Hello,

We sell home-therapy products online and want an air-driven rehabilitation glove for the right hand. It is for people who have lost finger movement after a stroke and exercise at home, often with a relative helping. We expect to sell 30,000 a year, as a low-cost product.

It runs from our table pump unit, which has one air port and no electrical outlet. The unit gives +105 kPa (150 kPa at most) and -55 kPa, at about 2 L/min free flow. The port is 7.1 mm in bore. Its thumb latch needs a groove 1.6 mm wide and 5.6 mm across, centred 8 mm from the end of the plug. The glove must reach the unit from a metre away.

The glove should bend every digit at least 140 degrees from flat and bring it back to flat without effort from the wearer. All five should close in about 10 seconds. The wearer should be able to hold a 0.2 kg ball or cup. A helper must be able to rest any digit, or hold it part way, while the others work, and without tools.

One size should fit hands 80 to 100 mm wide and 165 to 190 mm long, with wrists of 160 to 180 mm. Weak arms tire quickly, so keep it under 250 g without the hose. Nothing hard may touch the skin. It should last a year at half an hour a day, indoors, on a damp hand.

Our returns come from leaks, poor fit and parts that come off. The glove ships in a soft pouch in a plain carton, so assume drops from a metre, and 20 N tugs on the hose in use. Every glove must be leak-tested at both pressures.

The maker will be a general consumer-goods firm with plastic and rubber moulding, machining, sheet metal, textile cutting and sewing, printing and assembly. It has the usual suppliers of fasteners, fittings, tubing, motors and electronics.

Regards,
Product manager

**Design reasoning**

**What one air line has to do**

The pump unit offers pressure, vacuum and a single port. Pressure must curl five digits and vacuum must open them. The load cases are a normal stroke at +105 kPa, a fault at 150 kPa, opening at -55 kPa, a 0.2 kg cup in the hand and a 20 N tug on the hose. Pump and electronics stay on the table, which keeps the mass off a weak arm.

**Why the back of the hand carries folds**

The palm must stay free to hold a cup, so the actuators lie on the back of each digit. Cloth that does not lengthen runs under them. When the actuator grows and the cloth does not, the digit curls.

A smooth rubber tube is the simplest actuator, but it stalls or balloons. A bend of 37 degrees, 14 mm above the cloth's middle, needs 9 mm more length on a 16 mm pitch, or 56% stretch. A 1 mm wall, 15 mm across, in rubber of 3 MPa resists with about 47 mm² x 3 MPa x 0.56 = 79 N. The air at 105 kPa pushes with only 19 N. In soft rubber of 1 MPa, the hoop stress of 0.105 x 7.5 / 1 = 0.8 MPa blows the tube up sideways instead. Folds open instead of stretching, so I choose bellows. They also pull shut under vacuum, so no return spring has to fight the closing stroke.

**How large the bellows can be**

The first bellows of index and middle finger lie about 23 mm apart. A crest of 19 mm leaves under 4 mm between them; 25 mm would collide. More diameter would also take more air from a small pump.

On the folds' mean diameter of 15 mm, 105 kPa gives 0.105 x 177 = 19 N. At a 14 mm lever that is 0.26 N m a hinge. The rubber's own stiffness takes part of it, and I estimate 0.17 N m left at the end of the stroke. Vacuum opens with 10 N x 14 mm, or 0.14 N m.

Index, middle and ring finger have seven bellows each; thumb and little finger have six. The first of each lies behind the knuckle and only passes air on, which leaves six or five bending places. Each leans back 4.5 degrees when shut and turns 37 degrees. The long fingers therefore go from 27 degrees back to 195 forward, and thumb and little finger from 22 back to 162 forward.

**One rubber part, thirty-three times**

Each digit could have one long moulded tube. That needs two lengths, each with a long ribbed core to strip, and one bad fold scraps the whole tube. I use one short silicone bellows throughout, pressed round a ribbed core and blown off it. At 33 a glove, one mould design makes about a million a year.

The price is 28 bonded joints. Each spigot goes 6 mm into the collar before it, with silicone adhesive over about 220 mm². If the whole thrust at 150 kPa, 27 N, fell on one bond, its shear would be 0.12 MPa.

At both ends of a digit, an acetal ferrule squeezes the rubber by a third against the cap's socket. Socket and ridge diameters are held to ±0.07 mm and the rubber's to ±0.14 mm, so the ridge bites at every combination, though by only 5% at worst; an aged seal must prove that enough.

**Carrying the push into cloth and skin**

Between the folds, 28 ABS rings tie the tube to the cloth. They ride on the rubber and seal nothing, so they need no undercut. Each ring and cap has two tenons of 7.5 x 3 mm through the cloth, heat-staked into a plate below. At an end cap, 0.4 N m over the pair's 44 mm³ is 9 MPa. ABS yields at about 40 MPa, but the staked heads' life is to be tested.

The root plates are harder worked, because the first bellows tries to spread root cap and first ring apart. With a section modulus of about 8 mm³ left across the tenon holes, 0.4 N m gives about 50 MPa. That is too much for ABS, so they are 2.5 mm thick in PA6-GF30, gated at the heel so that the fibres run along them. Damp, that breaks at about 100 MPa; its life with notched holes is still to be worked out. The other plates under the cloth are ABS.

No plate touches skin. A 4 mm neoprene lining covers the plates on the hand as far as the first rings, and padded tape with 3 mm of foam covers everything beyond.

**Cloth that bends but does not stretch away**

The back panel and its five strips are one die-cut blank of nylon-faced neoprene. A cross seam in a strip would sit in the line of pull, so there is none. How far strip and tape stretch under 19 N is to be measured. The cuff is loop-faced neoprene, so hook tape grips it anywhere and one size closes on a range of wrists.

Pockets and bands under the digits are stretch knit, which takes up different finger thicknesses. The webs between fingers hang in pleats 13 mm deep at the front, so one finger can curl beside a straight one.

**Resting one finger**

Five solenoid valves would need wiring and power that the unit does not offer. Five bought stopcocks do the job by hand: a quarter turn shuts a digit off and traps its air where it stands. The four for the fingers sit 16.5 to 20 mm apart with 24 mm handles, which would meet when shut. Each is therefore set back by 3.8 mm from the last, more than the handle's 3.2 mm width.

A comb-shaped distributor in a box on the wrist feeds them. Its barbs take 6 x 3.5 mm silicone tube, and ribs in the box clamp the supply hose and the thumb's tube behind their barbs against a tug. Four posts carry the box through the cuff into a plate. The thumb's tube makes a loop and slides through a sewn guide, which gives the thumb slack.

The hose plug has a 7 mm nose with the latch groove. A 1.5 mm O-ring cord in a 1.2 mm gap is squeezed by about 20%.

**Building it so that leaks show early**

1. Press the end bellows into their caps with the ferrules. Add rings and bellows in turn, wet with adhesive.
2. Join distributor, tubes, stopcocks, hose and plug, and close the box with two screws.
3. Push the actuators onto their tubes. Test the whole air side at 150 kPa and -55 kPa before any cloth is committed.
4. Draw the open glove back over tenons and posts, and stake the plates in plain sight.
5. Lay the hand lining down, cementing the edge that no needle reaches. Sew tapes, webs, bands, pockets and strap from the palm side.

Tubes pull off their barbs and the box opens from below. A leaking bellows is not a home repair, because its digit is staked to the cloth.

**Check against the brief**

- Bend of 140 degrees: missed at thumb and little finger, to be tested at the other three. Their hinges allow 162 degrees, but I expect them to meet the palm at 27 to 28 degrees a hinge, which is 112 to 118 degrees from flat. The other three fingers reach 141 only if every hinge bends 28 degrees, and one that lies over a bone will bend less. If its neighbours can't make that up, the links must be respaced to put more hinges over the joints. More travel won't get past the palm: is 112 degrees enough for these two?
- Back to flat: met by geometry, as the hinges shut 22 to 27 degrees past it. Stiff hands, and joints that don't bend back, are to be tested.
- 0.2 kg cup: to be tested. The thumb gives about 0.17 N m / 77 mm = 2.2 N. With a friction of 0.5 on both sides, 2 N is needed, so the margin is thin. The pockets therefore carry a silicone grip print, in dots so that the knit still stretches; a friction of 0.9, still to be measured on a wet cup, would cut the need to 1.1 N, half the thumb's force. A hot drink could still spill when vacuum opens the hand, so the box's face plate warns against hot drinks in print.
- Closing in 10 s: to be tested. The five digits take an estimated 0.18 L of free air, or 5.4 s at full flow, and flow falls as pressure rises: please send the unit's flow curve.
- Resting or holding a digit: met, one stopcock each.
- Hand sizes and wrists: to be tested. The cuff should close on 150 to 195 mm.
- Under 250 g: estimated at 200 to 225 g, to be weighed.
- Nothing hard on the skin: met at the wrist, missed at the fingertips, elsewhere to be tested. Every plate is padded, but the foam under the tip plates has still to grow, as told below. The wrist box reaches 11.5 mm past the line of the cuff's wings toward the forearm, about 6 mm above the skin, and would touch it there when the wrist bends back. A tongue of the cuff therefore runs 16 mm back under the box, 4.5 mm past its edge, and the lining 15 mm, 3.5 mm past it.
- One metre of reach: met, with a 1.2 m hose.
- Port and latch: met; the groove is 1.6 mm wide, 5.6 mm across and 8 mm from the end.
- Leak test at both pressures: built into the assembly order, but before needles and hot punches come near the rubber. A second test, on the finished glove, must be added.
- A year's life on a damp hand, drops and hose tugs: to be tested.
- Low cost: not costed. The bonds and hand sewing are where it will be decided.

Three weak spots can hurt the wearer. With a finger held straight against full pressure, the tip plate may press with 80 kPa (0.26 N m / 11 mm = 24 N, on 300 mm²), or 115 kPa in the 150 kPa fault, before the foam spreads it, so skin marks need a trial. The foam under the plate must grow thicker and the pocket deeper, by as much as that trial shows; the plate itself can't grow, with a hinge 2 mm behind it and the seam in front. Nothing in the glove stops a digit curling too far; the hand and the unit's pressure limit do. The instructions tell wearer and helper to shut a digit's stopcock as soon as a joint resists. That keeps the push from growing but doesn't release it, and a therapist must try on stiff hands whether that is soon enough; if not, each digit needs a stop or vent of its own. Unplugging the hose vents open digits only, because a shut stopcock keeps its air. Once the hose is off, opening that stopcock vents its digit too, and the wrist box's face plate says so in print.

The model that follows still has 3 mm of foam under the tip plates, and thumb and little finger that stop at the palm. The thicker foam, the deeper pockets, the second leak test and your answer on these two digits must be in before it is released.

design.py (build123d, millimetres) builds the pieces and their assembly, and ends with product, the parts list, where each made piece names the folder of its shop programs. Part 1 of 2:

FILE: design.py
"""Pneumatic hand rehabilitation glove, right hand: five chains of bellows on a neoprene glove, five stopcocks, a wrist manifold and one hose."""
import math

from build123d import *


# ---- cloth
CLOTH, KNIT = 2, 1
CLAMPED, STACK = 1.5, 3.3  # the cloth as a plate squeezes it; cloth, selvedge and flange as a seam does
NEOPRENE = "foam"  # neoprene sponge between two nylon faces, which carry the seams and the pull of the bellows
CUFF_Z = 90  # the edge of the cuff's wings above the end of the hose plug
CUFF_BACK = 16  # its tongue reaches this far back from there, 4.5 mm past the manifold's edge; the lining ends 1 mm short of it
STRIP_W = 28  # cloth on the back of a digit
PANEL_FRONT, PANEL_BACK = 7.5, 10  # the length of a strip that moves with one link
TIP_REACH, THUMB_REACH = 20, 17  # cloth beyond the middle of a tip cap
POCKET_DEEP, THUMB_POCKET_DEEP, POCKET_RAKE, FLANGE = 21, 22, 0.35, 3.2
POCKET_BACK, BAND_BACK, BAND_L = 22, 5, 14
WEB_LINK, WEB_BACK, WEB_FRONT, CROTCH_AT = 3, 21, 7, 2  # the cloth between two fingers, from their third clips
WEB_ALLOWANCE = 3.5  # beyond the stitches
PLEAT_FRONT, PLEAT_BACK, PLEAT_R = 13, 6, 1  # the depth of its pleat, which lets one finger curl fully beside a straight one
RIDGE_ANGLE, RIDGE_R = 22, 26  # the arch of the hand's back
WRIST_DEEP, WRIST_FLARE = 39, 12
WRIST_SIDE, WRIST_TAPER = 29, 8
WING_W, WING_END, INNER_WING_END = 40, 13, -16  # from the middle of the palm toward the thumb; the cuff closes on wrists of 150 to 195 mm
HOOK = 1  # hook tape
PATCH_W, PATCH_L, PATCH_Y = 18, 28, 23
WING_R, WING_PATCH_L = 18, 26
STRAP_W, STRAP_L, STRAP_AT, STRAP_LEAN, STRAP_DEEP = 30, 224, (-46, 36), 21, 41
PALM_PAD_L, PALM_PAD_T, PALM_PAD_Y = 50, 4, 150
LINING_T, PADDING_T, PADDING_W, PADDING_R, SELVEDGE = 4, 3, 20, 3.5, 0.5  # foam between every plate and the skin, on the hand and on the digits
LINING_SIDE, HEM_SIDE = 20, 17.5  # it reaches this far from the ridge toward the little finger's side of the wrist, and this far at the hem
SIDE_SEAM_AT = (35, 67)  # from here on that side lies clear of manifold, stopcock and root plate, and can be sewn
HEM_ROWS, WING_HEM = (2.5, 5.5), 4
STITCH_PITCH, STITCH_L, STITCH_W, STITCH_PROUD, STITCH_INSET, THREAD_DEEP = 3, 1.9, 0.6, 0.2, 2, 0.6
ZIGZAG_W = 5

# ---- actuators
AXIS_H = 13  # air axis above the cloth
PITCH = 16
HELD = 1  # bellows that lie behind the knuckle, on the root plate
LIFT = 4.5  # each of the others leans its link back by this angle; its upper folds then all but meet, and stop a vacuum within a degree
CURL = 37  # and turns it this far when it is blown up
FOLDS, FOLD_PITCH, CREST_D = 4, 2, 19
ROOT_BORE, FLANK_T, TURN_T = 11, 0.6, 0.7  # the wall of a fold's flanks, and of its round crest and root
COLLAR_END, COLLAR_D, COLLAR_TAPER, COLLAR_R = 11.4, 13.3, 0.15, 0.3  # from the middle of the folds; it reaches through the next clip
SPIGOT_END, SPIGOT_D, SPIGOT_TAPER, SPIGOT_BORE = 10.6, 11.8, 0.4, 10.1  # it goes into the collar of the bellows before
BOND = 0.05  # of silicone adhesive between them
FERRULE_L, FERRULE_WALL, FERRULE_TAIL, FERRULE_LAND, FERRULE_BITE, SOCKET_GRIP = 6, 1.1, 2, 1, 0.2, 0.1  # its ridge and the cap squeeze the rubber by a third
SEAL_BAND, RUBBER_BAND = 0.07, 0.14  # either way, on the diameters of ridge and socket, and of the rubber between them, so that the ridge always bites
CLIP_L, CLIP_W, CLIP_TOP, FOOT_H, WAIST_W, WAIST_TOP, WAIST_R = 8.5, 18, 21.6, 4, 13, 9, 0.8
CLIP_SEAM_W, CLIP_SEAM_DEEP, CLIP_SEAM_ANGLE = 0.9, 0.6, 35
CLIP_WEB, SOCKET_LEAD, SOCKET_ROOM = 1.5, 0.4, 0.3
SEAT = 2.5  # from the middle of a clip to where the rubber in it begins to bend
NECK_D, NECK_L = 8, 1.5
CORING_W, CORING_H, CORING_Z = 10, 2.8, 3
CAP_W, CAP_NOSE, CAP_BROW, CAP_CROWN = 19, 7.5, 4, 1.1
CAP_FLOOR, HOLLOW_X, HOLLOW_L, HOLLOW_W, HOLLOW_H = 2.4, 5.3, 2, 15.4, 5
TENON_L, TENON_W, TENON_PITCH, TENON_LEAD, TENON_PLAY = 7.5, 3, 8, 0.4, 0.2  # a pair carries the 0.3 to 0.4 N m of an end cap with 7 to 9 MPa
SHOULDER_L, SHOULDER_W = 8, 4.5  # it fills the slot in the cloth, and the plate seats on it
STAKE = 0.9  # a tenon's end is melted down flush into a countersink this wide and deep
PLATE_L, PLATE_W, PLATE_T, PLATE_R, PLATE_EDGE = 12, 16, 1.6, 3.5, 1
END_PLATE_W, TIP_PLATE_T, TIP_HEEL, TIP_TOE = 18, 2, 6.5, 12  # the end caps' plates reach this far along the digit
ROOT_PLATE_T, ROOT_TOE, ROOT_HEEL, HEEL_W, THUMB_HEEL, THUMB_HEEL_SIDE = 2.5, 7, 19, 13, 14, 6  # the thumb's heel swings toward the wrist
DRAFT = 1
# side of the hand, place of the root cap in the flat cloth, its lean, the swing from link to link, the skew of the creases that the wearer's joints set, the number of bellows
DIGITS = {
    "thumb": ("thumb side", (-69, 39), 42, 2, 0, 6),
    "index": ("back", (-34.5, 91), 16, -1, -3, 7),
    "middle": ("back", (-14, 94), 1, -1, -3, 7),
    "ring": ("ring side", (10, 86.5), -10.5, -1.5, 10, 7),
    "little": ("ring side", (31.2, 81), -27, -2, 8, 6),
}
FINGERS = list(DIGITS)[1:]

# ---- air lines
TUBE_D, TUBE_BORE = 6, 3.5  # the bore grips a barb's crest with 0.3 MPa, twice the line's highest pressure
SWELL_D, SWELL_BORE = 6.3, 4  # the tube as it lies stretched over a barb
BARB_L, BARB_STEM, BARB_D, BARB_TIP, BARB_CONE, AIR_BORE, INLET_BORE = 6, 4.2, 4.7, 3.7, 3, 2.2, 2.4
TUBE_H, BRANCH_PITCH, GATE_GRIP = 10, 17, 12
VALVE_Y, VALVE_STEP = 47.5, 3.8  # shut handles pass each other by this stagger, and need not tilt on their tubes
# Each stopcock follows its tubes, so that none bends tighter than three diameters: how far it lies to the left and down, its lean and its dip
VALVE_LIE = {"index": (3, 1, 12, 3), "middle": (2.5, 0, 10, 0), "ring": (-0.5, 0, -1, 0), "little": (0, 0, 0, 0)}
BARREL_D, BARREL_TOP, BARREL_LOW = 9.5, 6, -6.5
PLUG_D, PLUG_BEAD, PLUG_END, PLUG_CORE = 6.4, 0.5, -8.5, 4
HANDLE_L, HANDLE_W, HANDLE_H, HUB_D, HUB_BORE, HUB_BLEND, END_PLAY = 24, 3.2, 5, 9.2, 5.8, 3, 0.15
LUG_W, LUG_H, VALVE_TURN = 2.2, 2.5, 90
THUMB_VALVE_AT, THUMB_VALVE_LEAN, THUMB_VALVE_DIP, THUMB_VALVE_ROLL = (-66.2, 9.8, 10.2), 10, 10, 18  # over the gusset
HOLDER_D, HOLDER_T, HOLDER_SINK, SLEEVE_BACK = 19, 2, 0.4, 12
SLEEVE_X, SLEEVE_Y, SLEEVE_D, SLEEVE_L, SLEEVE_WEB = -9.5, -4, 10, 9, 3.5
SLEEVE_BORE, SLEEVE_MOUTH = 6.8, 8  # the tube slides in it, so that the loop gives the thumb its slack
NEEDLE_D, NEEDLE_ROWS = 1.1, ((14.5, 6, 130), (8.5, 4, 110))  # each row's circle, holes and arc
LOOP_LEGS = (27, 22)
GALLERY_D, GALLERY_BORE, GALLERY_L, GALLERY_Y, BRANCH_L = 7.2, 4.8, 60, 5, 5.5
STOPPER_L, STOPPER_T = 1.8, 1
DIRECTOR_H = 0.4  # the ridge that melts in an ultrasonic weld is drawn unmelted
HOSE_SWAY = 4
HOSE_BARBS = 2  # on the plug, which is handled every day
GRIP_D, GRIP_L, NOSE_D, NOSE_L, LATCH_Z, LATCH_D, LATCH_W = 9, 8, 7, 12, 8, 5.6, 1.6  # for a 7.1 mm port with a thumb latch
RING_BORE, RING_CORD, RING_SEAT, RING_GROOVE, RING_Z = 4.5, 1.5, 4.7, 2, 3.5

# ---- manifold
BOX_Y, BOX_H, BOX_WALL, BOX_DRAFT, BOX_EDGE = 11, 21, 1.6, 3, 1.2
BOX_HALF = [(35.5, -22.5, 6), (40, 0, 45), (34.5, 21.5, 7)]  # corners and their radii
BOX_PEAK = (0, 27, 55)
FACE_T, FACE_INSET = 0.5, 2.8
BASE_T, LIP_H, LIP_T, BOX_PLAY = 1.6, 1.5, 1, 0.25
SKID_X, SKID_YS, SKID_H, SKID_T = 11, (2, 20), 1.6, 1.2  # the base stands on the crown of the cuff and on two skids, with a post at each end
POST_D, POST_CORE, STUD_D, WRIST_PLATE_RIM = 4.5, 2, 3, 5
SCREW_X, SCREW_Y, SCREW_D, SCREW_L, SCREW_HEAD, SCREW_HEAD_H = 32.3, -7, 2.2, 6.5, 4.2, 1.8  # from below, under the root of the cuff's tongue, which folds back
BOSS_D, PILOT_D, PILOT_L, SCREW_SEAT, CUP_D = 4.4, 1.7, 6.5, 2.1, 7
CRADLE_X, CRADLE_W, RIB_T, JAW_W, JAW_BORE = 12.5, 10, 1.1, 9, 5.8

BRANCH_XS = [(k - 1.5) * BRANCH_PITCH for k in range(4)]
PANEL_HALF = round(SEAT + (PITCH / 2 - SEAT) / math.cos(math.radians(LIFT / 2)) + AXIS_H * math.tan(math.radians(LIFT / 2)), 1)
FOLDS_END = (FOLDS - 0.5) * FOLD_PITCH / 2 + FLANK_T / 2
PLATE_DEEP = CLAMPED + PLATE_T
POSTS = [(way * SKID_X, y) for way in (1, -1) for y in SKID_YS]
LOW = (Align.CENTER, Align.CENTER, Align.MIN)
HIGH = (Align.CENTER, Align.CENTER, Align.MAX)


# ---- Cloth is cut flat and falls into shape when it is sewn and worn. Its outside lies at z = 0.
# A fold is (the side that stays, start, end, angle, inside radius, thickness); what lies left of its line turns inward, or outward if the angle is negative.
def fold_width(fold):
    return math.radians(abs(fold[3])) * (fold[4] + fold[5] / 2)


def fold_centre(fold):
    return -fold[4] - fold[5] if fold[3] > 0 else fold[4]


def fold_frame(fold):
    start, end = Vector(*fold[1]), Vector(*fold[2])
    return Plane(start, x_dir=end - start, z_dir=(0, 0, 1)).location


def crease(fold, share=1):
    """Carries the flat cloth that share of the way round a fold."""
    frame, width, centre = fold_frame(fold), fold_width(fold), fold_centre(fold)
    return frame * Pos(0, -width / 2, centre) * Rot(-fold[3] * share, 0, 0) * Pos(0, width / 2 - share * width, -centre) * frame.inverse()


def side_of(folds, name):
    return side_of(folds, folds[name][0]) * crease(folds[name]) if name in folds else Location()


def fold_onto(folds, side, plane, radius, near, length, thickness=CLOTH):
    """The fold of that side which lays the cloth into a plane."""
    plane = Plane(side_of(folds, side).inverse() * plane)
    normal = plane.z_dir
    angle, left = math.acos(normal.Z), Vector(normal.X, normal.Y).normalized()
    reach = normal.dot(plane.origin) / math.sin(angle) - (radius + thickness) * math.tan(angle / 2) + angle * (radius + thickness / 2) / 2
    middle, half = Vector(*near) + left * (reach - left.dot(Vector(*near))), Vector(left.Y, -left.X) * length / 2
    return side, tuple(middle - half)[:2], tuple(middle + half)[:2], math.degrees(angle), radius, thickness


def on_cloth(folds, x, y):
    """Where a point of the flat cloth comes to lie."""
    side, place = "back", Location()
    for name, fold in folds.items():
        along, across, _ = (fold_frame(fold).inverse() * Pos(x, y)).position
        share = across / fold_width(fold) + 0.5
        if fold[0] == side and share > 0 and 0 < along < math.dist(fold[1], fold[2]):
            side, place = name if share >= 1 else None, place * crease(fold, min(share, 1))
    return place * Pos(x, y)


def pattern(corners):
    """A flat outline through corners (x, y) or (x, y, radius)."""
    with BuildSketch(mode=Mode.PRIVATE) as flat:
        Polygon(*[corner[:2] for corner in corners], align=None)
        for x, y, radius in (corner for corner in corners if len(corner) > 2):
            fillet(flat.vertices().sort_by_distance((x, y, 0))[0], radius)
    return flat.face()


def rolled(flat, fold):
    """The cloth within a fold, as sectors of a tube."""
    frame, length, centre, thickness = fold_frame(fold), math.dist(fold[1], fold[2]), fold_centre(fold), fold[5]
    count = math.ceil(abs(fold[3]) / 30)
    angle, width, sectors = abs(fold[3]) / count, fold_width(fold) / count, []
    wall = Face.make_rect(length, thickness, Plane.XZ).moved(Pos(length / 2, 0, -centre - thickness / 2))
    tube = Solid.revolve(wall.moved(Rot(-angle / 2, 0, 0)), angle, Axis.X).moved(Pos(0, 0, centre))
    for k in range(count):
        middle = frame * Pos(0, (k + 0.5 - count / 2) * width)
        for face in (flat.moved(middle.inverse()) & Face.make_rect(length + 2, width + 1).moved(Pos(length / 2))).faces():
            spread = 2 * math.tan(math.radians(angle / 2)) / width
            rims = [face.outer_wire().transform_geometry(Matrix([[1, 0, 0, 0], [0, spread * abs(z - centre), 0, 0], [0, 0, 1, z]])) for z in (-1.5 * thickness, thickness / 2)]
            sectors += [solid.moved(crease(fold, (k + 0.5) / count) * middle) for solid in (tube & Solid.make_loft(rims, ruled=True)).solids()]
    return sectors


def draped(corners, folds, thickness):
    """The flats and rounds of a pattern that is laid over its folds."""
    sides, solids = {"back": [pattern(corners)]}, []
    for name, fold in folds.items():
        length = math.dist(fold[1], fold[2])
        zone = Face.make_rect(length, fold_width(fold)).moved(fold_frame(fold) * Pos(length / 2))
        for face in [face for face in sides.get(fold[0], []) if face & zone]:
            solids += [solid.moved(side_of(folds, fold[0])) for solid in rolled(face, fold)]
            sides[fold[0]].remove(face)
            for rest in (face - zone).faces():
                turns = (fold_frame(fold).inverse() * Pos(rest.center())).position.Y > 0
                sides.setdefault(name if turns else fold[0], []).append(rest)
    return solids + [Solid.extrude(face, (0, 0, -thickness)).moved(side_of(folds, name)) for name, faces in sides.items() for face in faces]


# ---- where things lie
RIDGE = Plane.XZ.location * Pos(0, CUFF_Z)
RIDGE_FOLD = ("back", (0, 170), (0, -20), RIDGE_ANGLE, RIDGE_R, CLOTH)
BACK = RIDGE * crease(RIDGE_FOLD, 0.5).inverse()
PALM = Pos(0, WRIST_DEEP, CUFF_Z) * Rot(-WRIST_FLARE, 0, 0) * Plane((0, 0, 0), x_dir=(-1, 0, 0), z_dir=(0, 1, 0)).location
OUTER_PALM = PALM * Pos(0, 0, HOOK + CLOTH)
LITTLE_SIDE = Pos(WRIST_SIDE, 0, CUFF_Z) * Rot(0, 90 + WRIST_TAPER, 0)
HAND_FOLDS = {
    "ring side": RIDGE_FOLD,
    "gusset": ("back", (-23.48, -21.84), (-57.5, 111), 27, 13, CLOTH),
    "thumb side": ("gusset", (-53.3, -11), (-66.5, 106), 51, 8, CLOTH),
}
CUFF_FOLDS = dict(HAND_FOLDS)
CUFF_FOLDS["inner wing"] = fold_onto(CUFF_FOLDS, "thumb side", BACK.inverse() * PALM, 5.5, (-74, 4), 39)
CUFF_FOLDS["little side"] = fold_onto(CUFF_FOLDS, "ring side", BACK.inverse() * LITTLE_SIDE, 8, (30, 18), 75)
CUFF_FOLDS["outer wing"] = fold_onto(CUFF_FOLDS, "little side", BACK.inverse() * OUTER_PALM, 10, (66, 25), 100)
LINING = BACK * Pos(0, 0, -CLOTH)
LINING_FOLDS = {}
for name, (side, start, end, _, radius, _) in HAND_FOLDS.items():
    inside = LINING.inverse() * BACK * side_of(HAND_FOLDS, name) * Pos(0, 0, -CLOTH)
    LINING_FOLDS[name] = fold_onto(LINING_FOLDS, side, inside, radius - LINING_T, tuple((Vector(start) + Vector(end)) / 2), math.dist(start, end), LINING_T)
GUSSET = BACK * side_of(HAND_FOLDS, "gusset")
STRAP = GUSSET * Pos(*STRAP_AT, HOOK + CLOTH) * Rot(0, 0, STRAP_LEAN)
STRAP_FOLDS = {"web": ("back", (-20, 74), (20, 77), 120, 6, CLOTH)}
STRAP_FOLDS["palm"] = fold_onto(STRAP_FOLDS, "web", STRAP.inverse() * Pos(0, STRAP_DEEP) * Rot(-90, 0, 0), 8, (0, 107), 70)
STRAP_FOLDS["end"] = fold_onto(STRAP_FOLDS, "palm", STRAP.inverse() * LITTLE_SIDE * Pos(0, 0, -CLOTH), 4, (0, 204), 60)
BOX = RIDGE * Pos(0, BOX_Y)
GALLERY = BOX * Pos(0, GALLERY_Y, TUBE_H)
THUMB_LINE = GUSSET * Pos(*THUMB_VALVE_AT) * Rot(0, 0, THUMB_VALVE_LEAN)
VALVES = {"thumb": THUMB_LINE * Rot(-THUMB_VALVE_DIP, 0, 0) * Rot(0, THUMB_VALVE_ROLL, 0) * Rot(0, 0, 90)}
for k, (digit, (sway, drop, lean, dip)) in enumerate(VALVE_LIE.items()):
    VALVES[digit] = BOX * Pos(BRANCH_XS[k] - sway, VALVE_Y - k * VALVE_STEP, TUBE_H - drop) * Rot(0, 0, 90 + lean) * Rot(0, dip, 0)
SLEEVE_Z = round(THUMB_VALVE_AT[2] + SLEEVE_BACK * math.tan(math.radians(THUMB_VALVE_DIP)) + HOLDER_SINK, 1)
HOLDER = THUMB_LINE * Pos(-SLEEVE_X, -SLEEVE_BACK - SLEEVE_Y, -THUMB_VALVE_AT[2] - HOLDER_SINK)
HOSE_PLUG = Pos(BRANCH_XS[-1] + HOSE_SWAY, -TUBE_H, 0)


def chain(digit):
    """The places of a digit's links (on the cloth, x toward the tip) and of its bellows, before the hand's back is arched."""
    _, root, lean, swing, _, count = DIGITS[digit]
    links, bellows, half = [Pos(*root, AXIS_H) * Rot(0, 0, 90 + lean)], [], Pos(PITCH / 2 - SEAT)
    for k in range(count):
        turn = Location() if k < HELD else Rot(0, -LIFT / 2, swing / 2)
        bellows.append(links[-1] * Pos(SEAT) * turn * half)
        links.append(bellows[-1] * half * turn * Pos(SEAT))
    return [link * Pos(0, 0, -AXIS_H) for link in links], bellows


def web_place(left, right):
    """The middle between two fingers, level with the flanges that are sewn under their strips."""
    front, back = ([LINKS[digit][k] * Pos(0, side) * SEWN_UNDER for digit, side in ((left, -EDGE), (right, EDGE))] for k in (WEB_LINK, WEB_LINK - 1))
    middle, behind = ((a.position + b.position) / 2 for a, b in (front, back))
    return Plane(middle, x_dir=middle - behind, z_dir=(middle - behind).cross(front[0].position - front[1].position)).location


def flat_point(side, place):
    """Where a place lies in the flat pattern of a cloth, on that side of its folds."""
    return tuple((side.inverse() * place).position)[:2]


def web(left, right):
    """A gusset with a pleat that hangs between two fingers, and a flange in the edge seam of each: its place, outline and folds."""
    middle, half, folds = web_place(left, right), (WEB_FRONT - WEB_BACK) / 2, {}
    place, far = (SPANS[digit][WEB_LINK - 1] * SEWN_UNDER for digit in (left, right))
    folds["wall"] = fold_onto(folds, "back", place.inverse() * middle * Pos(0, PLEAT_R) * Rot(90, 0, 0), PLEAT_R, flat_point(place, middle * Pos(half)), 2 * WEB_BACK, KNIT)
    wall, turn = place * side_of(folds, "wall"), math.pi * (PLEAT_R + KNIT / 2) / 2 - PLEAT_R - KNIT
    front, back = (Vector(flat_point(wall, middle * Pos(x, 0, -deep - turn))) for x, deep in ((CROTCH_AT, PLEAT_FRONT), (-WEB_BACK, PLEAT_BACK)))
    folds["far wall"] = ("wall", tuple(front + (front - back) / 4)[:2], tuple(back - (front - back) / 4)[:2], -180, PLEAT_R, KNIT)
    folds["far flange"] = fold_onto(folds, "far wall", place.inverse() * far, PLEAT_R, flat_point(place * side_of(folds, "far wall"), middle * Pos(half)), 2 * WEB_BACK, KNIT)
    halves = []
    for strip, way, flange, side in ((place, 1, "back", "wall"), (far, -1, "far flange", "far wall")):
        x, rim = flat_point(strip, middle)[0], -way * (EDGE - STITCH_INSET - WEB_ALLOWANCE)
        rear, crotch = (flat_point(place * side_of(folds, side), middle * Pos(at, 0, -PLEAT_R - 2 * KNIT)) for at in (-WEB_BACK, CROTCH_AT))
        corners = ((x - WEB_BACK, -way * EDGE), (0, rim), (x + WEB_FRONT, rim), (x + WEB_FRONT, -way * EDGE))
        halves.append([rear, *[flat_point(place * side_of(folds, flange), strip * Pos(*corner)) for corner in corners], crotch])
    return place, [tuple(back)[:2], *halves[1], tuple(front)[:2], *halves[0][::-1]], folds


EDGE = STRIP_W / 2
SEWN_UNDER = Pos(0, 0, KNIT - STACK)
FLAT_LINKS = {digit: chain(digit)[0][: HELD + 1] for digit in DIGITS}
LINKS, BELLOWS = ({digit: [BACK * side_of(HAND_FOLDS, row[0]) * place for place in chain(digit)[k]] for digit, row in DIGITS.items()} for k in (0, 1))
SPANS = {digit: [place * Pos(0, 0, -AXIS_H) for place in BELLOWS[digit]] for digit in DIGITS}  # on the cloth, from link to link
WEBS = {pair: web(*pair) for pair in zip(FINGERS, FINGERS[1:])}


def knuckle(digit, left, along=PANEL_FRONT):
    """A point of the flat cloth, from a digit's first clip."""
    return tuple((FLAT_LINKS[digit][-1] * Pos(along, left)).position)[:2]


def between(left, right, along=PANEL_FRONT):
    """The point of the flat cloth where two fingers' strips part."""
    return tuple((a + b) / 2 for a, b in zip(knuckle(left, -EDGE, along), knuckle(right, EDGE, along)))


def tenon_places(links):
    return [tuple((link * Pos(0, way * TENON_PITCH / 2)).position)[:2] for link in links for way in (1, -1)]


def tenon_slots(links):
    """The centres of each slot's two round ends."""
    half = (SHOULDER_L - SHOULDER_W) / 2
    return [ends for link in links for ends in zip(tenon_places([link * Pos(-half)]), tenon_places([link * Pos(half)]))]


def on_wing(name, plane, x, y):
    """The point of the flat cuff that comes to lie at x, y on the palm side."""
    return flat_point(BACK * side_of(CUFF_FOLDS, name), plane * Pos(x, y))


def under_post(x, y):
    """The place in the flat cuff of one of the manifold's posts."""
    return flat_point(BACK * side_of(HAND_FOLDS, "ring side" if x > 0 else "back"), BOX * Pos(x, y, -SKID_H - CLOTH / 2))


def lined(side, *corners):
    """The corners of the flat lining that lie under those of the flat cloth."""
    return [(*flat_point(LINING * side_of(LINING_FOLDS, side), BACK * side_of(HAND_FOLDS, side) * Pos(x, y)), *radius) for x, y, *radius in corners]


JOIN = SHOULDER_L / 2 + 3 - HELD * PITCH  # cuff and back panel meet between each root cap and its first clip
THUMB_NOTCH, LITTLE_NOTCH = (-65.5, 19.5), (23.5, 53)  # where the wings part from the back of the hand
WEB_EDGE = [(-54, 103, 2), (-67, 99, 8), (-77, 82, 10)]
CUFF_SEAM = [
    knuckle("thumb", EDGE, JOIN), knuckle("thumb", -EDGE, JOIN), (-50, 94), between("index", "middle", JOIN),
    knuckle("middle", -CLIP_W / 2, JOIN), knuckle("ring", CLIP_W / 2, JOIN), between("ring", "little", JOIN), knuckle("little", -EDGE, JOIN),
]
PANEL_OUTLINE = [
    *CUFF_SEAM, knuckle("little", -EDGE), knuckle("little", EDGE), knuckle("ring", -EDGE), knuckle("ring", EDGE), knuckle("middle", -EDGE), between("index", "middle"), knuckle("index", EDGE),
    *WEB_EDGE, knuckle("thumb", -EDGE), knuckle("thumb", EDGE),
]
CUFF_OUTLINE = [
    (-64, -9, 6), (-47, -9, 3), (-44, -CUFF_BACK, 5), (36, -CUFF_BACK, 6), (44, -1.3, 4), (48, -2),  # with a tab under the tube holder, so that every stitch lies 5 mm inside the cloth, and a tongue between manifold and forearm
    (*on_wing("outer wing", OUTER_PALM, WING_END, 0), WING_R), (*on_wing("outer wing", OUTER_PALM, WING_END, WING_W), WING_R), (72, 50, 30), (*LITTLE_NOTCH, 1.6), (47, 74, 10),
    *CUFF_SEAM[::-1], (*THUMB_NOTCH, 1.6),
    (*on_wing("inner wing", PALM, 22, WING_W), 15), (*on_wing("inner wing", PALM, INNER_WING_END, WING_W), 10), (*on_wing("inner wing", PALM, INNER_WING_END, 0), 10), on_wing("inner wing", PALM, 30, 0),
]
HAND_LINING_OUTLINE = [
    *lined("gusset", (-45, 1), (-42, 1 - CUFF_BACK, 4)), *lined("ring side", (HEM_SIDE, 1 - CUFF_BACK, 2), (LINING_SIDE, 1), (LINING_SIDE + 2, 52, 10), (46, 74, 10), knuckle("little", -EDGE, 0), between("ring", "little", 0), knuckle("ring", EDGE, 0)),
    knuckle("middle", 2 - EDGE, 0), between("index", "middle", 0), knuckle("index", EDGE - 1, 0),
    *lined("thumb side", (-66, 96, 8), (-75, 82, 10), knuckle("thumb", -EDGE, 0), knuckle("thumb", EDGE, 0), (*THUMB_NOTCH, 10)),
]
PANEL_SLOTS = tenon_slots([FLAT_LINKS[digit][HELD] for digit in DIGITS])
CUFF_HOLES = [under_post(*at) for at in POSTS]
CUFF_SLOTS = tenon_slots([FLAT_LINKS[digit][0] for digit in DIGITS])
TENONS, STRIP_SLOTS = tenon_places([Location()]), tenon_slots([Location()])
STRAP_OUTLINE = [(-STRAP_W / 2, 0, 13), (STRAP_W / 2, 0, 13), (STRAP_W / 2, STRAP_L - 12, 2), (-STRAP_W / 2, STRAP_L + 6, 2)]


def oblong(length, width, radius):
    return [(x * length / 2, y * width / 2, radius) for x, y in ((-1, -1), (1, -1), (1, 1), (-1, 1))]


def tongue(back, front, width, back_r, front_r, rim=0):
    """An outline along a digit, drawn out by rim."""
    half = width / 2 + rim
    return [(x, way * half, *([radius + rim] if radius else [])) for x, way, radius in ((-back - rim, -1, back_r), (front + rim, -1, front_r), (front + rim, 1, front_r), (-back - rim, 1, back_r))]


def strip_outline(reach=None, back=PANEL_BACK):
    return tongue(back, reach, STRIP_W, 0, EDGE - 0.5) if reach else tongue(back, PANEL_FRONT, STRIP_W, 0, 0)


def root_plate_outline(heel, side=0):
    half, front, waist, round_end = END_PLATE_W / 2, HELD * PITCH + ROOT_TOE, -CLIP_L / 2, HEEL_W / 2 - 1
    return [(-heel, side - HEEL_W / 2, round_end), (waist, -half, half), (front, -half, PLATE_R), (front, half, PLATE_R), (waist, half, half), (-heel, side + HEEL_W / 2, round_end)]


PATCH_OUTLINE = oblong(PATCH_W, PATCH_L, 4)
WING_PATCH_OUTLINE = tongue(WING_PATCH_L, 0, WING_W - 2 * STITCH_INSET, 4, WING_R - STITCH_INSET)
PALM_PAD_OUTLINE = oblong(STRAP_W, PALM_PAD_L, 6)
BOX_OUTLINE = [*BOX_HALF, BOX_PEAK, *[(-x, y, radius) for x, y, radius in BOX_HALF[::-1]]]


def box_plan(inset):
    """The manifold's outline, drawn in by inset."""
    points, corners = [Vector(x, y) for x, y, _ in BOX_OUTLINE], []
    for k, (_, _, radius) in enumerate(BOX_OUTLINE):
        before, after = ((b - a).normalized().cross(Vector(0, 0, -1)) for a, b in ((points[k - 1], points[k]), (points[k], points[(k + 1) % len(points)])))
        corners.append((*tuple(points[k] + (before + after) * inset / (1 + before.dot(after)))[:2], radius - inset))
    return corners


# ---- cloth pieces
def cut_cloth(corners, thickness=CLOTH, slots=()):
    with BuildPart() as cloth:
        with BuildSketch():
            add(pattern(corners))
            for ends in slots:
                SlotArc(Edge.make_line(*ends), SHOULDER_W, mode=Mode.SUBTRACT)
        extrude(amount=thickness, dir=(0, 0, -1))
    return cloth.part


def draped_cloth(corners, folds, holes=(), slots=(), thickness=CLOTH):
    solids = draped(corners, folds, thickness)
    with BuildPart() as cloth:
        add(solids[0].fuse(*solids[1:], tol=1e-3))
        if holes:
            with Locations(*[on_cloth(folds, *hole) for hole in holes]):
                Cylinder(POST_D / 2, 3 * CLOTH, mode=Mode.SUBTRACT)
        for (x0, y0), (x1, y1) in slots:
            with BuildSketch(Plane(on_cloth(folds, (x0 + x1) / 2, (y0 + y1) / 2))):
                SlotOverall(SHOULDER_L, SHOULDER_W, rotation=math.degrees(math.atan2(y1 - y0, x1 - x0)))
            extrude(amount=1.5 * CLOTH, both=True, mode=Mode.SUBTRACT)
    return cloth.part


def make_back_panel():
    return draped_cloth(PANEL_OUTLINE, HAND_FOLDS, slots=PANEL_SLOTS)


def make_cuff():
    return draped_cloth(CUFF_OUTLINE, CUFF_FOLDS, CUFF_HOLES, CUFF_SLOTS)


def make_strap():
    return draped_cloth(STRAP_OUTLINE, STRAP_FOLDS)


# The back panel and its five strips are one blank from one die, with no lap or cross seam.
def make_finger_panel():
    return cut_cloth(strip_outline(), slots=STRIP_SLOTS)


def make_fingertip_panel():
    return cut_cloth(strip_outline(TIP_REACH), slots=STRIP_SLOTS)


def make_thumb_tip_panel():
    return cut_cloth(strip_outline(THUMB_REACH), slots=STRIP_SLOTS)


def make_finger_web(pair):
    _, outline, folds = WEBS[pair]
    return draped_cloth(outline, folds, thickness=KNIT)


def make_hand_lining():
    """One pad under the five root plates and the wrist plate"""
    return draped_cloth(HAND_LINING_OUTLINE, LINING_FOLDS, thickness=LINING_T)


# Padded strap tape off the reel runs uncut from each knuckle to the tip, over the plates, and both edge seams pass through its selvedges.
def padded_tape(outline):
    """The padding hangs under the plates, between two thin selvedges; outline gives its plan for a width."""
    sag = CLAMPED + TIP_PLATE_T - CLOTH
    with BuildPart() as tape:
        with BuildSketch():
            add(pattern(outline(PADDING_W)))
        extrude(amount=sag + PADDING_T, dir=(0, 0, -1))
        fillet([edge for edge in tape.edges().group_by(Axis.Z)[0] if abs(edge.length - PADDING_W) > 0.01], PADDING_R)
        for width, deep, mode in ((STRIP_W, SELVEDGE, Mode.ADD), (END_PLATE_W, sag, Mode.SUBTRACT)):
            with BuildSketch():
                add(pattern(outline(width)))
            extrude(amount=deep, dir=(0, 0, -1), mode=mode)
    return tape.part


def make_finger_lining():
    half = (PANEL_FRONT + PANEL_BACK) / 2
    return padded_tape(lambda width: tongue(half, half, width, 0, 0))


def make_tip_lining(reach):
    """The tape's end is trimmed with the strip, and the seam squeezes it flat."""
    return padded_tape(lambda width: tongue(0, reach - EDGE + width / 2, width, 0, width / 2 - 0.5))


def make_strap_hook_patch():
    return cut_cloth(PATCH_OUTLINE, HOOK)


def make_wing_hook_patch():
    return cut_cloth(WING_PATCH_OUTLINE, HOOK)


def make_palm_pad():
    return cut_cloth(PALM_PAD_OUTLINE, PALM_PAD_T)


def thimble(reach, deep, inset=0):
    """A fingertip under a slab, blended into it: a deep half round with a raked nose. It is a pocket's outside, or drawn in by inset, its inside."""
    radius, nose, back = EDGE - FLANGE - inset, reach - FLANGE - inset, -POCKET_BACK - 10
    with BuildPart(mode=Mode.PRIVATE) as half:
        with BuildSketch():
            with BuildLine():
                Polyline((nose, 0), (back, 0), (back, radius), (nose - radius, radius))
                CenterArc((nose - radius, 0), radius, 0, 90)
            make_face()
        revolve(axis=Axis.X, revolution_arc=-180)
    stretch, level = (deep - inset) / radius, inset - KNIT
    finger = half.solid().transform_geometry(Matrix([[1, 0, POCKET_RAKE * stretch, 0], [0, 1, 0, 0], [0, 0, stretch, 0.05]]))
    with BuildPart(mode=Mode.PRIVATE) as pad:
        with Locations((back, 0, level)):
            Box(reach - back + FLANGE, 2 * STRIP_W, 2 * KNIT, align=(Align.MIN, Align.CENTER, Align.MIN))
        add(finger)
        split(bisect_by=Plane.YZ.offset(-POCKET_BACK - 2 * KNIT - inset))
        fillet([edge for edge in pad.edges() if abs(edge.center().Z - level) < 0.01 and abs(edge.center().Y) < EDGE and -POCKET_BACK < edge.center().X < reach], KNIT + inset)
    return pad.solid()


def pocket(reach, deep):
    """Its flange lies under the edge of the tip panel, in the seam."""
    outside, inside = thimble(reach, deep), thimble(reach, deep, KNIT)
    with BuildPart() as cloth:
        with BuildSketch(Plane.XY.offset(KNIT / 2)):
            add(pattern(strip_outline(reach, POCKET_BACK)))
        extrude(amount=deep + KNIT, dir=(0, 0, -1))
        add(outside, mode=Mode.INTERSECT)
        add(inside, mode=Mode.SUBTRACT)
    return cloth.part


def make_finger_pocket():
    return pocket(TIP_REACH, POCKET_DEEP)


def make_thumb_pocket():
    return pocket(THUMB_REACH, THUMB_POCKET_DEEP)


def make_finger_band():
    """The loop behind a pocket, with a flange for each seam; the slit between them lies under the finger's last joint."""
    half = EDGE - FLANGE
    with BuildPart() as band:
        with BuildSketch(Plane.YZ) as section:
            with Locations((0, -KNIT / 2)):
                Rectangle(STRIP_W, KNIT)
            SlotOverall(2 * POCKET_DEEP, 2 * half, rotation=90)
            SlotOverall(2 * (POCKET_DEEP - KNIT), 2 * (half - KNIT), rotation=90, mode=Mode.SUBTRACT)
            Rectangle(2 * STRIP_W, 2 * POCKET_DEEP, align=(Align.CENTER, Align.MIN), mode=Mode.SUBTRACT)
            for x, y, radius in ((half, -KNIT, KNIT), (half - KNIT, 0, 2 * KNIT)):
                fillet([corner for corner in section.vertices() if math.dist((abs(corner.X), corner.Y), (x, y)) < 0.01], radius)
        extrude(amount=BAND_L)
    return band.part


# ---- seams: the stitches that show, on one thread that runs inside the cloth
def along(path):
    """Points and headings, a stitch apart."""
    count = round(path.length / STITCH_PITCH)
    return [(path @ ((k + 0.5) / count), math.degrees(math.atan2((path % ((k + 0.5) / count)).Y, (path % ((k + 0.5) / count)).X))) for k in range(count)]


def seam(paths, folds=None, deep=THREAD_DEEP + 0.25, throw=0):
    """With a throw the stitches zigzag across the path."""
    slant = math.degrees(math.atan2(throw, STITCH_PITCH))
    places = [on_cloth(folds or {}, point.X, point.Y) * Rot(0, 0, heading + slant * (-1) ** k) for path in paths for k, (point, heading) in enumerate(along(path))]
    points = [(place * Pos(0, 0, -THREAD_DEEP)).position for place in places]
    with BuildPart() as thread:
        with Locations(*[place * Pos(0, 0, STITCH_PROUD) for place in places]):
            Box(math.hypot(STITCH_L, throw), STITCH_W, STITCH_PROUD + deep, align=HIGH)
        add([Solid.make_box(0.2, 0.2, (b - a).length - 0.3, Plane(Plane(a, z_dir=b - a).location * Pos(-0.1, -0.1, 0.15))) for a, b in zip(points, points[1:])])
    return thread.part


def make_finger_seam():
    """Right through strip and lining, and through the flange of a pocket, band or web."""
    side = EDGE - STITCH_INSET
    return seam([Line((PANEL_HALF, side), (-PANEL_HALF, side)), Line((-PANEL_HALF, -side), (PANEL_HALF, -side))], deep=STACK)


def tip_seam(reach):
    side, end = EDGE - STITCH_INSET, reach - STITCH_INSET
    return seam([FilletPolyline((0, side), (end, side), (end, -side), (0, -side), radius=side - 0.5).wire()], deep=STACK)


def make_fingertip_seam():
    return tip_seam(TIP_REACH)


def make_thumb_tip_seam():
    return tip_seam(THUMB_REACH)


def make_web_seam(pair):
    """The hem round the crotch."""
    _, outline, folds = WEBS[pair]
    middle = len(outline) // 2
    hem = pattern(outline).outer_wire().offset_2d(-STITCH_INSET)
    return seam([Polyline(*[hem.closest_points(Vector(corner))[0] for corner in outline[middle - 2:middle + 3]]).wire()], folds)


def make_panel_seam():
    """Round the thumb's web, through panel and lining."""
    inset = EDGE - STITCH_INSET
    return seam([Polyline(knuckle("index", inset, 0), (-52, 100), (-64, 94), (-72, 82), knuckle("thumb", -inset, 0)).wire()], HAND_FOLDS, STACK)


def make_knuckle_seam():
    """Cuff and back panel meet edge to edge, and each stitch goes through both."""
    path = Polyline(*CUFF_SEAM).wire()
    return seam([path], HAND_FOLDS, CLAMPED - STITCH_PROUD, ZIGZAG_W)


def make_cuff_seam():
    """A hem of two rows, through cuff and lining, sewn flat before the manifold covers it."""
    (outer, inner), left, right = [row - CUFF_BACK for row in HEM_ROWS], -39, HEM_SIDE - STITCH_INSET
    return seam([Line((right, inner), (left, inner)), Line((left, outer), (right, outer))], HAND_FOLDS, STACK)


def make_side_seam():
    """Through cuff and lining, along the free edge below the little finger."""
    return seam([Polyline(SIDE_SEAM_AT, (44, 75), knuckle("little", STITCH_INSET - EDGE, JOIN)).wire()], HAND_FOLDS, STACK)


def make_wing_seam():
    """The hem round the flat of the outer wing, which also holds the hook patch under it."""
    fold, rim = CUFF_FOLDS["outer wing"], pattern(CUFF_OUTLINE).outer_wire().offset_2d(-WING_HEM)
    beyond = Plane(fold_frame(fold) * Pos(0, fold_width(fold) / 2) * Rot(-90, 0, 0))
    return seam([Wire([part for edge in rim.edges() for part in edge.split(beyond, Keep.ALL) if beyond.to_local_coords(part @ 0.5).Z > 0])], deep=CLOTH + HOOK / 2)


def make_strap_seam():
    """Two rows across the strap's end, through it and the cuff"""
    ends = [Vector(corner[:2]) for corner in STRAP_OUTLINE[2:]]
    rows = [[end + (ends[1 - k] - end) / 8 - Vector(0, row + 1) for k, end in enumerate(ends)] for row in HEM_ROWS]
    return seam([Line(*rows[0]), Line(*rows[1][::-1])], deep=STACK)


def make_pad_seam():
    """Across both ends of the palm pad, and down its middle."""
    side, end = STRAP_W / 2 - 2 * STITCH_INSET, PALM_PAD_L / 2 - STITCH_INSET
    return seam([Line((-side, -end), (side, -end)), Line((0, -end), (0, end)), Line((-side, end), (side, end))], deep=PALM_PAD_T + CLOTH / 2, throw=ZIGZAG_W / 2)


NEEDLE_HOLES = [Vector(circle / 2, 0).rotate(Axis.Z, arc * (k / (count - 1) - 0.5) * (-1) ** row) for row, (circle, count, arc) in enumerate(NEEDLE_ROWS) for k in range(count)]


def make_holder_seam():
    """Backstitch from hole to hole, down through the holder's pad into the cuff."""
    holes = NEEDLE_HOLES
    with BuildPart() as thread:
        with BuildSketch(Plane.XY.offset(HOLDER_T)):
            with Locations(*[Pos((a + b) / 2) * Rot(0, 0, math.degrees(math.atan2((b - a).Y, (b - a).X))) for a, b in zip(holes, holes[1:])]):
                Rectangle((holes[1] - holes[0]).length, STITCH_W / 2)
            with Locations(*holes):
                Circle(STITCH_W / 2)
        extrude(amount=STITCH_W / 2)
        with Locations(*[hole + Vector(0, 0, HOLDER_T) for hole in holes]):
            Cylinder(STITCH_W / 2, HOLDER_T + CLOTH, align=HIGH)
    return thread.part


def make_patch_seam():
    return seam([pattern(oblong(PATCH_W - 2, PATCH_L - 2, 3)).outer_wire()], deep=CLOTH + HOOK / 2)


# ---- actuators
def turned(profile):
    """A solid of revolution about x through points (x, diameter)."""
    with BuildPart(mode=Mode.PRIVATE) as solid:
        with BuildSketch():
            Polygon(*[(x, d / 2) for x, d in profile], align=None)
        revolve(axis=Axis.X)
    return solid.solid()


def rod(profile):
    return turned([(profile[0][0], 0), *profile, (profile[-1][0], 0)])


def barb(start, teeth=1):
    """A spigot for the tube along +x; the tube's end stops at start."""
    ends = [start + (k + 1) * BARB_L for k in range(teeth)]
    ridges = [point for end in ends for point in ((end - BARB_CONE - 0.3, BARB_STEM), (end - BARB_CONE, BARB_D), (end, BARB_TIP if end == ends[-1] else BARB_STEM))]
    return rod([(start - 1, BARB_STEM), *ridges])


def folded(crest_d, root_d, width, spigot, collar, blend):
    """What lies within one face of the bellows' wall: ribs of that width, round at crest and root, between two ends, each (x, diameter there, diameter at the folds)."""
    crests = [(k - (FOLDS - 1) / 2) * FOLD_PITCH for k in range(FOLDS)]
    end = crests[-1] + width / 2
    necks = [(-end, spigot[2] / 2), (end, collar[2] / 2)]
    with BuildPart(mode=Mode.PRIVATE) as solid:
        with BuildSketch() as section:
            Polygon((spigot[0], 0), (collar[0], 0), (collar[0], collar[1] / 2), *necks[::-1], (spigot[0], spigot[1] / 2), align=None)
            Rectangle(2 * end, (crest_d + root_d) / 2)
            with Locations(*[(x, 0) for x in crests]):
                SlotOverall(crest_d, width, rotation=90)
            with Locations(*[(x + FOLD_PITCH / 2, crest_d) for x in crests[:-1]]):
                SlotOverall(2 * crest_d - root_d, FOLD_PITCH - width, rotation=90, mode=Mode.SUBTRACT)
            split(bisect_by=Plane.ZX)
            fillet([corner for corner in section.vertices() if min(math.dist((corner.X, corner.Y), neck) for neck in necks) < 0.01], blend)
        revolve(axis=Axis.X)
    return solid.solid()


def collar_bore(x):
    """The collar's inside follows the taper of the next spigot."""
    return SPIGOT_D - SPIGOT_TAPER * (PITCH - x - FOLDS_END) / (SPIGOT_END - FOLDS_END) + 2 * BOND


def bellows_room():
    spigot, collar = (-SPIGOT_END, SPIGOT_BORE, SPIGOT_BORE), (COLLAR_END, collar_bore(COLLAR_END), collar_bore(FOLDS_END - FLANK_T))
    return folded(CREST_D - 2 * TURN_T, ROOT_BORE, FOLD_PITCH / 2 - FLANK_T, spigot, collar, COLLAR_R + TURN_T)


def make_bellows():
    """Four thin, deep folds, moulded nearly shut. Each spigot is bonded 6 mm deep in the collar before it, so that a digit's bellows become one tube, on which the clips only ride."""
    spigot, collar = (-SPIGOT_END, SPIGOT_D - SPIGOT_TAPER, SPIGOT_D), (COLLAR_END, COLLAR_D - COLLAR_TAPER, COLLAR_D)
    outside, room = folded(CREST_D, ROOT_BORE + 2 * TURN_T, FOLD_PITCH / 2 + FLANK_T, spigot, collar, COLLAR_R), bellows_room()
    with BuildPart() as bellows:
        add(outside)
        add(room, mode=Mode.SUBTRACT)
    return bellows.part


def ferrule(bore):
    """Goes into an end of that bore, is pressed into the cap with it, and clamps the rubber against the cap's wall. Its tail, at x = 0, lies flush with that end"""
    crest, inside = bore + 2 * FERRULE_BITE, bore - 2 * FERRULE_WALL
    outside = [(0, bore - 0.3), (FERRULE_TAIL - 0.4, bore - 0.2), (FERRULE_TAIL, crest), (FERRULE_TAIL + FERRULE_LAND, crest), (FERRULE_L - 1.5, bore - 0.2), (FERRULE_L, bore - 0.5)]
    with BuildPart() as ring:
        add(turned([*outside, (FERRULE_L, inside - 0.2), (0, inside)]))
    return ring.part


ROOT_SOCKET = SPIGOT_END - PITCH / 2 + SOCKET_ROOM  # the sockets' floors lie this far past the middle of their caps
TIP_SOCKET = COLLAR_END - PITCH / 2 + SOCKET_ROOM
TIP_FERRULE_D = round(collar_bore(COLLAR_END - FERRULE_TAIL), 1)


def make_root_ferrule():
    return ferrule(SPIGOT_BORE)


def make_tip_ferrule():
    return ferrule(TIP_FERRULE_D)


def clip_section(width=CLIP_W, top=CLIP_TOP, waisted=True):
    """Foot, waist and round head, in the plane YZ."""
    half, waist = width / 2, WAIST_W / 2
    side = [(half, 0), (half, FOOT_H - 0.8), (waist, FOOT_H + 0.8), (waist, WAIST_TOP - 2.5), (half, WAIST_TOP), (half, AXIS_H)] if waisted else [(half, 0), (half, AXIS_H)]
    with BuildSketch(mode=Mode.PRIVATE) as section:
        with BuildLine():
            Polyline(*[(-y, z) for y, z in side[::-1]], *side)
            CenterArc((0, AXIS_H), half, 0, 180)
        make_face()
        if waisted:
            fillet([corner for corner in section.vertices() if abs(abs(corner.X) - waist) < 0.01], WAIST_R)
        if top:
            split(bisect_by=Plane.XZ.offset(-top))
    return Plane.YZ * section.face()


def clip_seam():
    """A fine groove along the head, drafted both ways from the middle."""
    section = Plane.YZ * Face.make_rect(2 * CLIP_SEAM_DEEP, CLIP_SEAM_W).moved(Pos(0, AXIS_H) * Rot(0, 0, -CLIP_SEAM_ANGLE) * Pos(-CLIP_W / 2))
    with BuildPart(mode=Mode.PRIVATE) as groove:
        extrude(section, amount=CLIP_L / 2 + 0.1, both=True, taper=-DRAFT)
    return groove.solid()


def socket(floor, floor_d, mouth_d):
    """A plain tapered seat with a lead-in, open toward +x."""
    mouth = CLIP_L / 2
    return rod([(floor, floor_d), (mouth - SOCKET_LEAD, mouth_d), (mouth + 0.01, mouth_d + 2 * SOCKET_LEAD)]).moved(Pos(0, 0, AXIS_H))


def coring(floor):
    """Hollows a foot from +x."""
    mouth = CLIP_L / 2
    return Solid.extrude_taper(Plane.YZ.offset(mouth + 0.01) * pattern(oblong(CORING_W, CORING_H, 0.8)), (floor - mouth, 0, 0), DRAFT).moved(Pos(0, 0, CORING_Z))


def stud(length, width, top, end, staked):
    """A tenon from top down to a plate's underside at end: staked, with its flush head, or as moulded, longer by that head's volume."""
    with BuildSketch(mode=Mode.PRIVATE) as section:
        SlotOverall(length, width) if length > width else Circle(width / 2)
    face = section.face()
    head = Solid.extrude_taper(face.moved(Pos(0, 0, end + STAKE) * Rot(180, 0, 0)), (0, 0, -STAKE), -45)
    proud = (head.volume + face.outer_wire().length * TENON_LEAD**2 / 2) / face.area - STAKE
    with BuildPart(mode=Mode.PRIVATE) as tenon:
        extrude(face.moved(Pos(0, 0, top)), amount=end - top - (0 if staked else proud))
        add(head) if staked else chamfer(tenon.edges().group_by(Axis.Z)[0], TENON_LEAD)
    return tenon.solid()


def tenons(staked):
    tenon = stud(TENON_L, TENON_W, -CLAMPED, -PLATE_DEEP, staked)
    with BuildPart(mode=Mode.PRIVATE) as pair:
        with BuildSketch(Plane.XY.offset(0.5)):
            with Locations(*TENONS):
                SlotOverall(SHOULDER_L, SHOULDER_W)
        extrude(amount=-CLAMPED - 0.5)
        with Locations(*TENONS):
            add(tenon)
    return pair.solids()


def make_clip(staked=True):
    """A ring round the tube between two groups of folds, which ties it to the cloth."""
    section, mouth, feet, groove = clip_section(), CLIP_L / 2, tenons(staked), clip_seam()
    hollows = [socket(0, COLLAR_D, COLLAR_D + COLLAR_TAPER), coring(CLIP_WEB / 2)]
    with BuildPart() as clip:
        extrude(section, amount=mouth, both=True, taper=DRAFT)
        add(feet)
        add(groove, mode=Mode.SUBTRACT)
        with PolarLocations(0, 2):
            add(hollows, mode=Mode.SUBTRACT)
    return clip.part

def make_root_cap(staked=True):
    """The first link of a digit: a barb for its tube on one side, a socket on the other."""
    section, mouth, feet, groove = clip_section(), CLIP_L / 2, tenons(staked), clip_seam()
    with BuildPart() as cap:
        extrude(section, amount=mouth, both=True, taper=DRAFT)
        add(feet)
        add([socket(-ROOT_SOCKET, SPIGOT_D - SPIGOT_TAPER - SOCKET_GRIP, SPIGOT_D - SOCKET_GRIP), coring(CLIP_WEB - mouth), groove], mode=Mode.SUBTRACT)
        with Locations(Pos(0, 0, AXIS_H) * Rot(0, 0, 180)):
            add(rod([(mouth, NECK_D), (mouth + NECK_L - 0.4, NECK_D), (mouth + NECK_L, NECK_D - 0.8)]))
            add(barb(mouth + NECK_L))
            add(rod([(0, AIR_BORE + 0.2), (mouth + NECK_L + BARB_L, AIR_BORE)]), mode=Mode.SUBTRACT)
    return cap.part


def nose_hollow():
    """Cores out the tip cap's nose from below."""
    return Solid.extrude_taper(pattern(oblong(HOLLOW_L, HOLLOW_W, 0.8)).moved(Pos(HOLLOW_X)), (0, 0, HOLLOW_H), DRAFT)


def make_tip_cap(staked=True):
    """The last link: closed by a crowned nose that slopes back."""
    mouth, top, feet = CLIP_L / 2, AXIS_H + CAP_W / 2, tenons(staked)
    waisted, full = clip_section(CAP_W, None), clip_section(CAP_W, None, waisted=False)
    with BuildPart() as cap:
        extrude(full, amount=CAP_NOSE + 1, dir=(1, 0, 0), taper=DRAFT)
        with BuildSketch(Plane.XZ):
            with BuildLine():
                ThreePointArc((CAP_NOSE, 0), ((CAP_NOSE + CAP_BROW) / 2 + CAP_CROWN, top / 2), (CAP_BROW, top))
                Polyline((CAP_BROW, top), (2 * CAP_NOSE, top), (2 * CAP_NOSE, 0), (CAP_NOSE, 0))
            make_face()
        extrude(amount=CAP_W, both=True, mode=Mode.SUBTRACT)
        fillet(cap.faces().sort_by(Axis.X)[-1].edges(), 0.6)
        extrude(waisted, amount=mouth, dir=(-1, 0, 0), taper=DRAFT)
        add(feet)
        hollows = socket(-TIP_SOCKET, COLLAR_D - COLLAR_TAPER - SOCKET_GRIP, COLLAR_D - SOCKET_GRIP), coring(-CAP_FLOOR)
        add([*[solid.moved(Rot(0, 0, 180)) for solid in hollows], nose_hollow()], mode=Mode.SUBTRACT)
    return cap.part


def plate(outline, thickness, links=(0,)):
    """Lies between cloth and lining, rounded toward the skin. It seats on the shoulders of each link's tenons, which are staked flush in it"""
    top, places = Plane.XY.offset(-CLAMPED), tenon_places([Pos(x) for x in links])
    head = stud(TENON_L, TENON_W, -CLAMPED, -PLATE_DEEP, True)
    with BuildPart() as part:
        with BuildSketch(top):
            add(pattern(outline))
        extrude(amount=thickness, dir=(0, 0, -1))
        draft(part.faces().filter_by(Plane.XY, reverse=True), top, -2 * DRAFT)
        fillet(part.edges().group_by(Axis.Z)[0], PLATE_EDGE + (thickness - PLATE_T) / 2)
        with Locations(*places):
            add(head, mode=Mode.SUBTRACT)
        for level, rim in ((-CLAMPED, TENON_PLAY), (-PLATE_DEEP, 2 * STAKE)):
            with BuildSketch(Plane.XY.offset(level)):
                with Locations(*places):
                    SlotOverall(TENON_L + rim, TENON_W + rim)
            extrude(amount=-thickness, mode=Mode.SUBTRACT)
    return part.part


def make_back_plate():
    return plate(oblong(PLATE_L, PLATE_W, PLATE_R), PLATE_T)


def make_root_plate():
    """Carries root cap and first clip; its long heel spreads the digit's reaction on the back of the hand."""
    return plate(root_plate_outline(ROOT_HEEL), ROOT_PLATE_T, (0, HELD * PITCH))


def make_thumb_root_plate():
    return plate(root_plate_outline(THUMB_HEEL, THUMB_HEEL_SIDE), ROOT_PLATE_T, (0, HELD * PITCH))


def make_tip_plate():
    return plate(tongue(TIP_HEEL, TIP_TOE, END_PLATE_W, PLATE_R, END_PLATE_W / 2 - 0.5), TIP_PLATE_T)


def under_ridge(deep):
    """All that lies that far and more under the outside of the cuff, beneath the manifold."""
    with BuildPart(mode=Mode.PRIVATE) as wrist:
        with BuildSketch(Plane.XZ) as section:
            Polygon((-2 * SKID_X, ridge_z(2 * SKID_X, deep)), (0, -RIDGE_R), (2 * SKID_X, ridge_z(2 * SKID_X, deep)), (0, ridge_z(0, deep)), align=None)
            fillet(section.vertices().sort_by(Axis.Y)[-1], RIDGE_R + CLOTH - deep)
        extrude(amount=2 * SKID_YS[1], both=True)
    return wrist.solid()


def ridge_z(x, deep):
    """The height of the ridge's flank, that far under the outside of the cuff."""
    slope, outer = math.radians(RIDGE_ANGLE / 2), RIDGE_R + CLOTH
    return (outer - deep) / math.cos(slope) - outer - abs(x) * math.tan(slope)


POST_SEAT = round(ridge_z(SKID_X + POST_D / 2, CLAMPED), 1)


def make_wrist_plate():
    """Arched like the wrist; the manifold's four posts seat on its spot faces, and their studs are staked below its surface"""
    arch, head = under_ridge(CLAMPED) - under_ridge(CLAMPED + ROOT_PLATE_T), stud(STUD_D, STUD_D, POST_SEAT, POST_SEAT - PLATE_T, True)
    with BuildPart() as part:
        with BuildSketch():
            with Locations((0, sum(SKID_YS) / 2)):
                RectangleRounded(2 * (SKID_X + WRIST_PLATE_RIM), SKID_YS[1] - SKID_YS[0] + 2 * WRIST_PLATE_RIM, WRIST_PLATE_RIM)
        extrude(amount=-SKID_X, taper=2 * DRAFT)
        add(arch, mode=Mode.INTERSECT)
        rim = [edge for face in part.faces() if abs(face.normal_at().Z) < 0.1 for edge in face.edges()]
        fillet([edge for edge in rim if (edge @ 0.5).Z < ridge_z((edge @ 0.5).X, CLAMPED + ROOT_PLATE_T) + 0.01], PLATE_EDGE)
        with Locations(*POSTS):
            add(head, mode=Mode.SUBTRACT)
            Cylinder((STUD_D + TENON_PLAY) / 2, SKID_X, align=HIGH, mode=Mode.SUBTRACT)
            Cylinder(POST_D / 2 + TENON_PLAY, -POST_SEAT, align=HIGH, mode=Mode.SUBTRACT)
            with Locations((0, 0, POST_SEAT - PLATE_T)):
                Cylinder(STUD_D / 2 + STAKE, ROOT_PLATE_T, align=HIGH, mode=Mode.SUBTRACT)
    return part.part


# ---- bought: two-way air line stopcocks, greased and leak-tested by their maker; air along x, the plug along z
def upright(solid):
    return solid.moved(Rot(0, -90, 0))


def make_valve_body():
    taper = 2 * math.tan(math.radians(DRAFT))
    with BuildPart() as body:
        add(upright(rod([(BARREL_LOW, BARREL_D + BARREL_LOW * taper), (0, BARREL_D), (BARREL_TOP, BARREL_D - BARREL_TOP * taper)])))
        with PolarLocations(0, 2):
            add(barb(BARREL_D / 2))
        Cylinder(PLUG_D / 2, -2 * PLUG_END, mode=Mode.SUBTRACT)
        Cylinder(AIR_BORE / 2, BARREL_D + 2 * BARB_L, rotation=(0, 90, 0), mode=Mode.SUBTRACT)
        with PolarLocations(0, 2), Locations((-LUG_W / 2, LUG_W / 2, BARREL_TOP - LUG_H)):  # two notches for the clockwise quarter turn
            Box(BARREL_D, BARREL_D, LUG_H, align=(Align.MIN, Align.MAX, Align.MIN), mode=Mode.SUBTRACT)
    return body.part


def make_valve_plug():
    """A plug with a cross hole, a bead under the body, and a winged handle that points the way of the hole."""
    under, bead = BARREL_TOP + END_PLAY, BARREL_LOW - END_PLAY
    top, land = under + HANDLE_H, AIR_BORE / 2 + 1.2
    with BuildPart() as plug:
        with BuildSketch(Plane.XY.offset(under)) as handle:
            Circle(HUB_D / 2)
            SlotOverall(HANDLE_L, HANDLE_W)
            fillet([corner for corner in handle.vertices() if abs(corner.X) < HUB_D / 2 and abs(abs(corner.Y) - HANDLE_W / 2) < 0.01], HUB_BLEND)
        extrude(amount=HANDLE_H)
        draft(plug.faces().filter_by(Plane.XY, reverse=True), Plane.XY.offset(under), 2 * DRAFT)
        fillet(plug.edges().group_by(Axis.Z)[-1], 0.6)
        add(upright(rod([(PLUG_END, PLUG_D - PLUG_BEAD), (bead, PLUG_D + 2 * PLUG_BEAD), (bead, PLUG_D), (under, PLUG_D)])))
        with PolarLocations(HUB_D / 2, 2), Locations((0, 0, under)):
            Box(LUG_W, LUG_W, LUG_H, align=(Align.MAX, Align.CENTER, Align.MAX))
        add(upright(rod([(land, PLUG_CORE), (under + 1, PLUG_CORE + 0.2), (under + 1.6, HUB_BORE - 0.2), (top, HUB_BORE)])), mode=Mode.SUBTRACT)
        add(upright(rod([(PLUG_END, PLUG_CORE + 0.2), (-land, PLUG_CORE)])), mode=Mode.SUBTRACT)
        Cylinder(AIR_BORE / 2, HUB_D, rotation=(0, 90, 0), mode=Mode.SUBTRACT)
    return plug.part
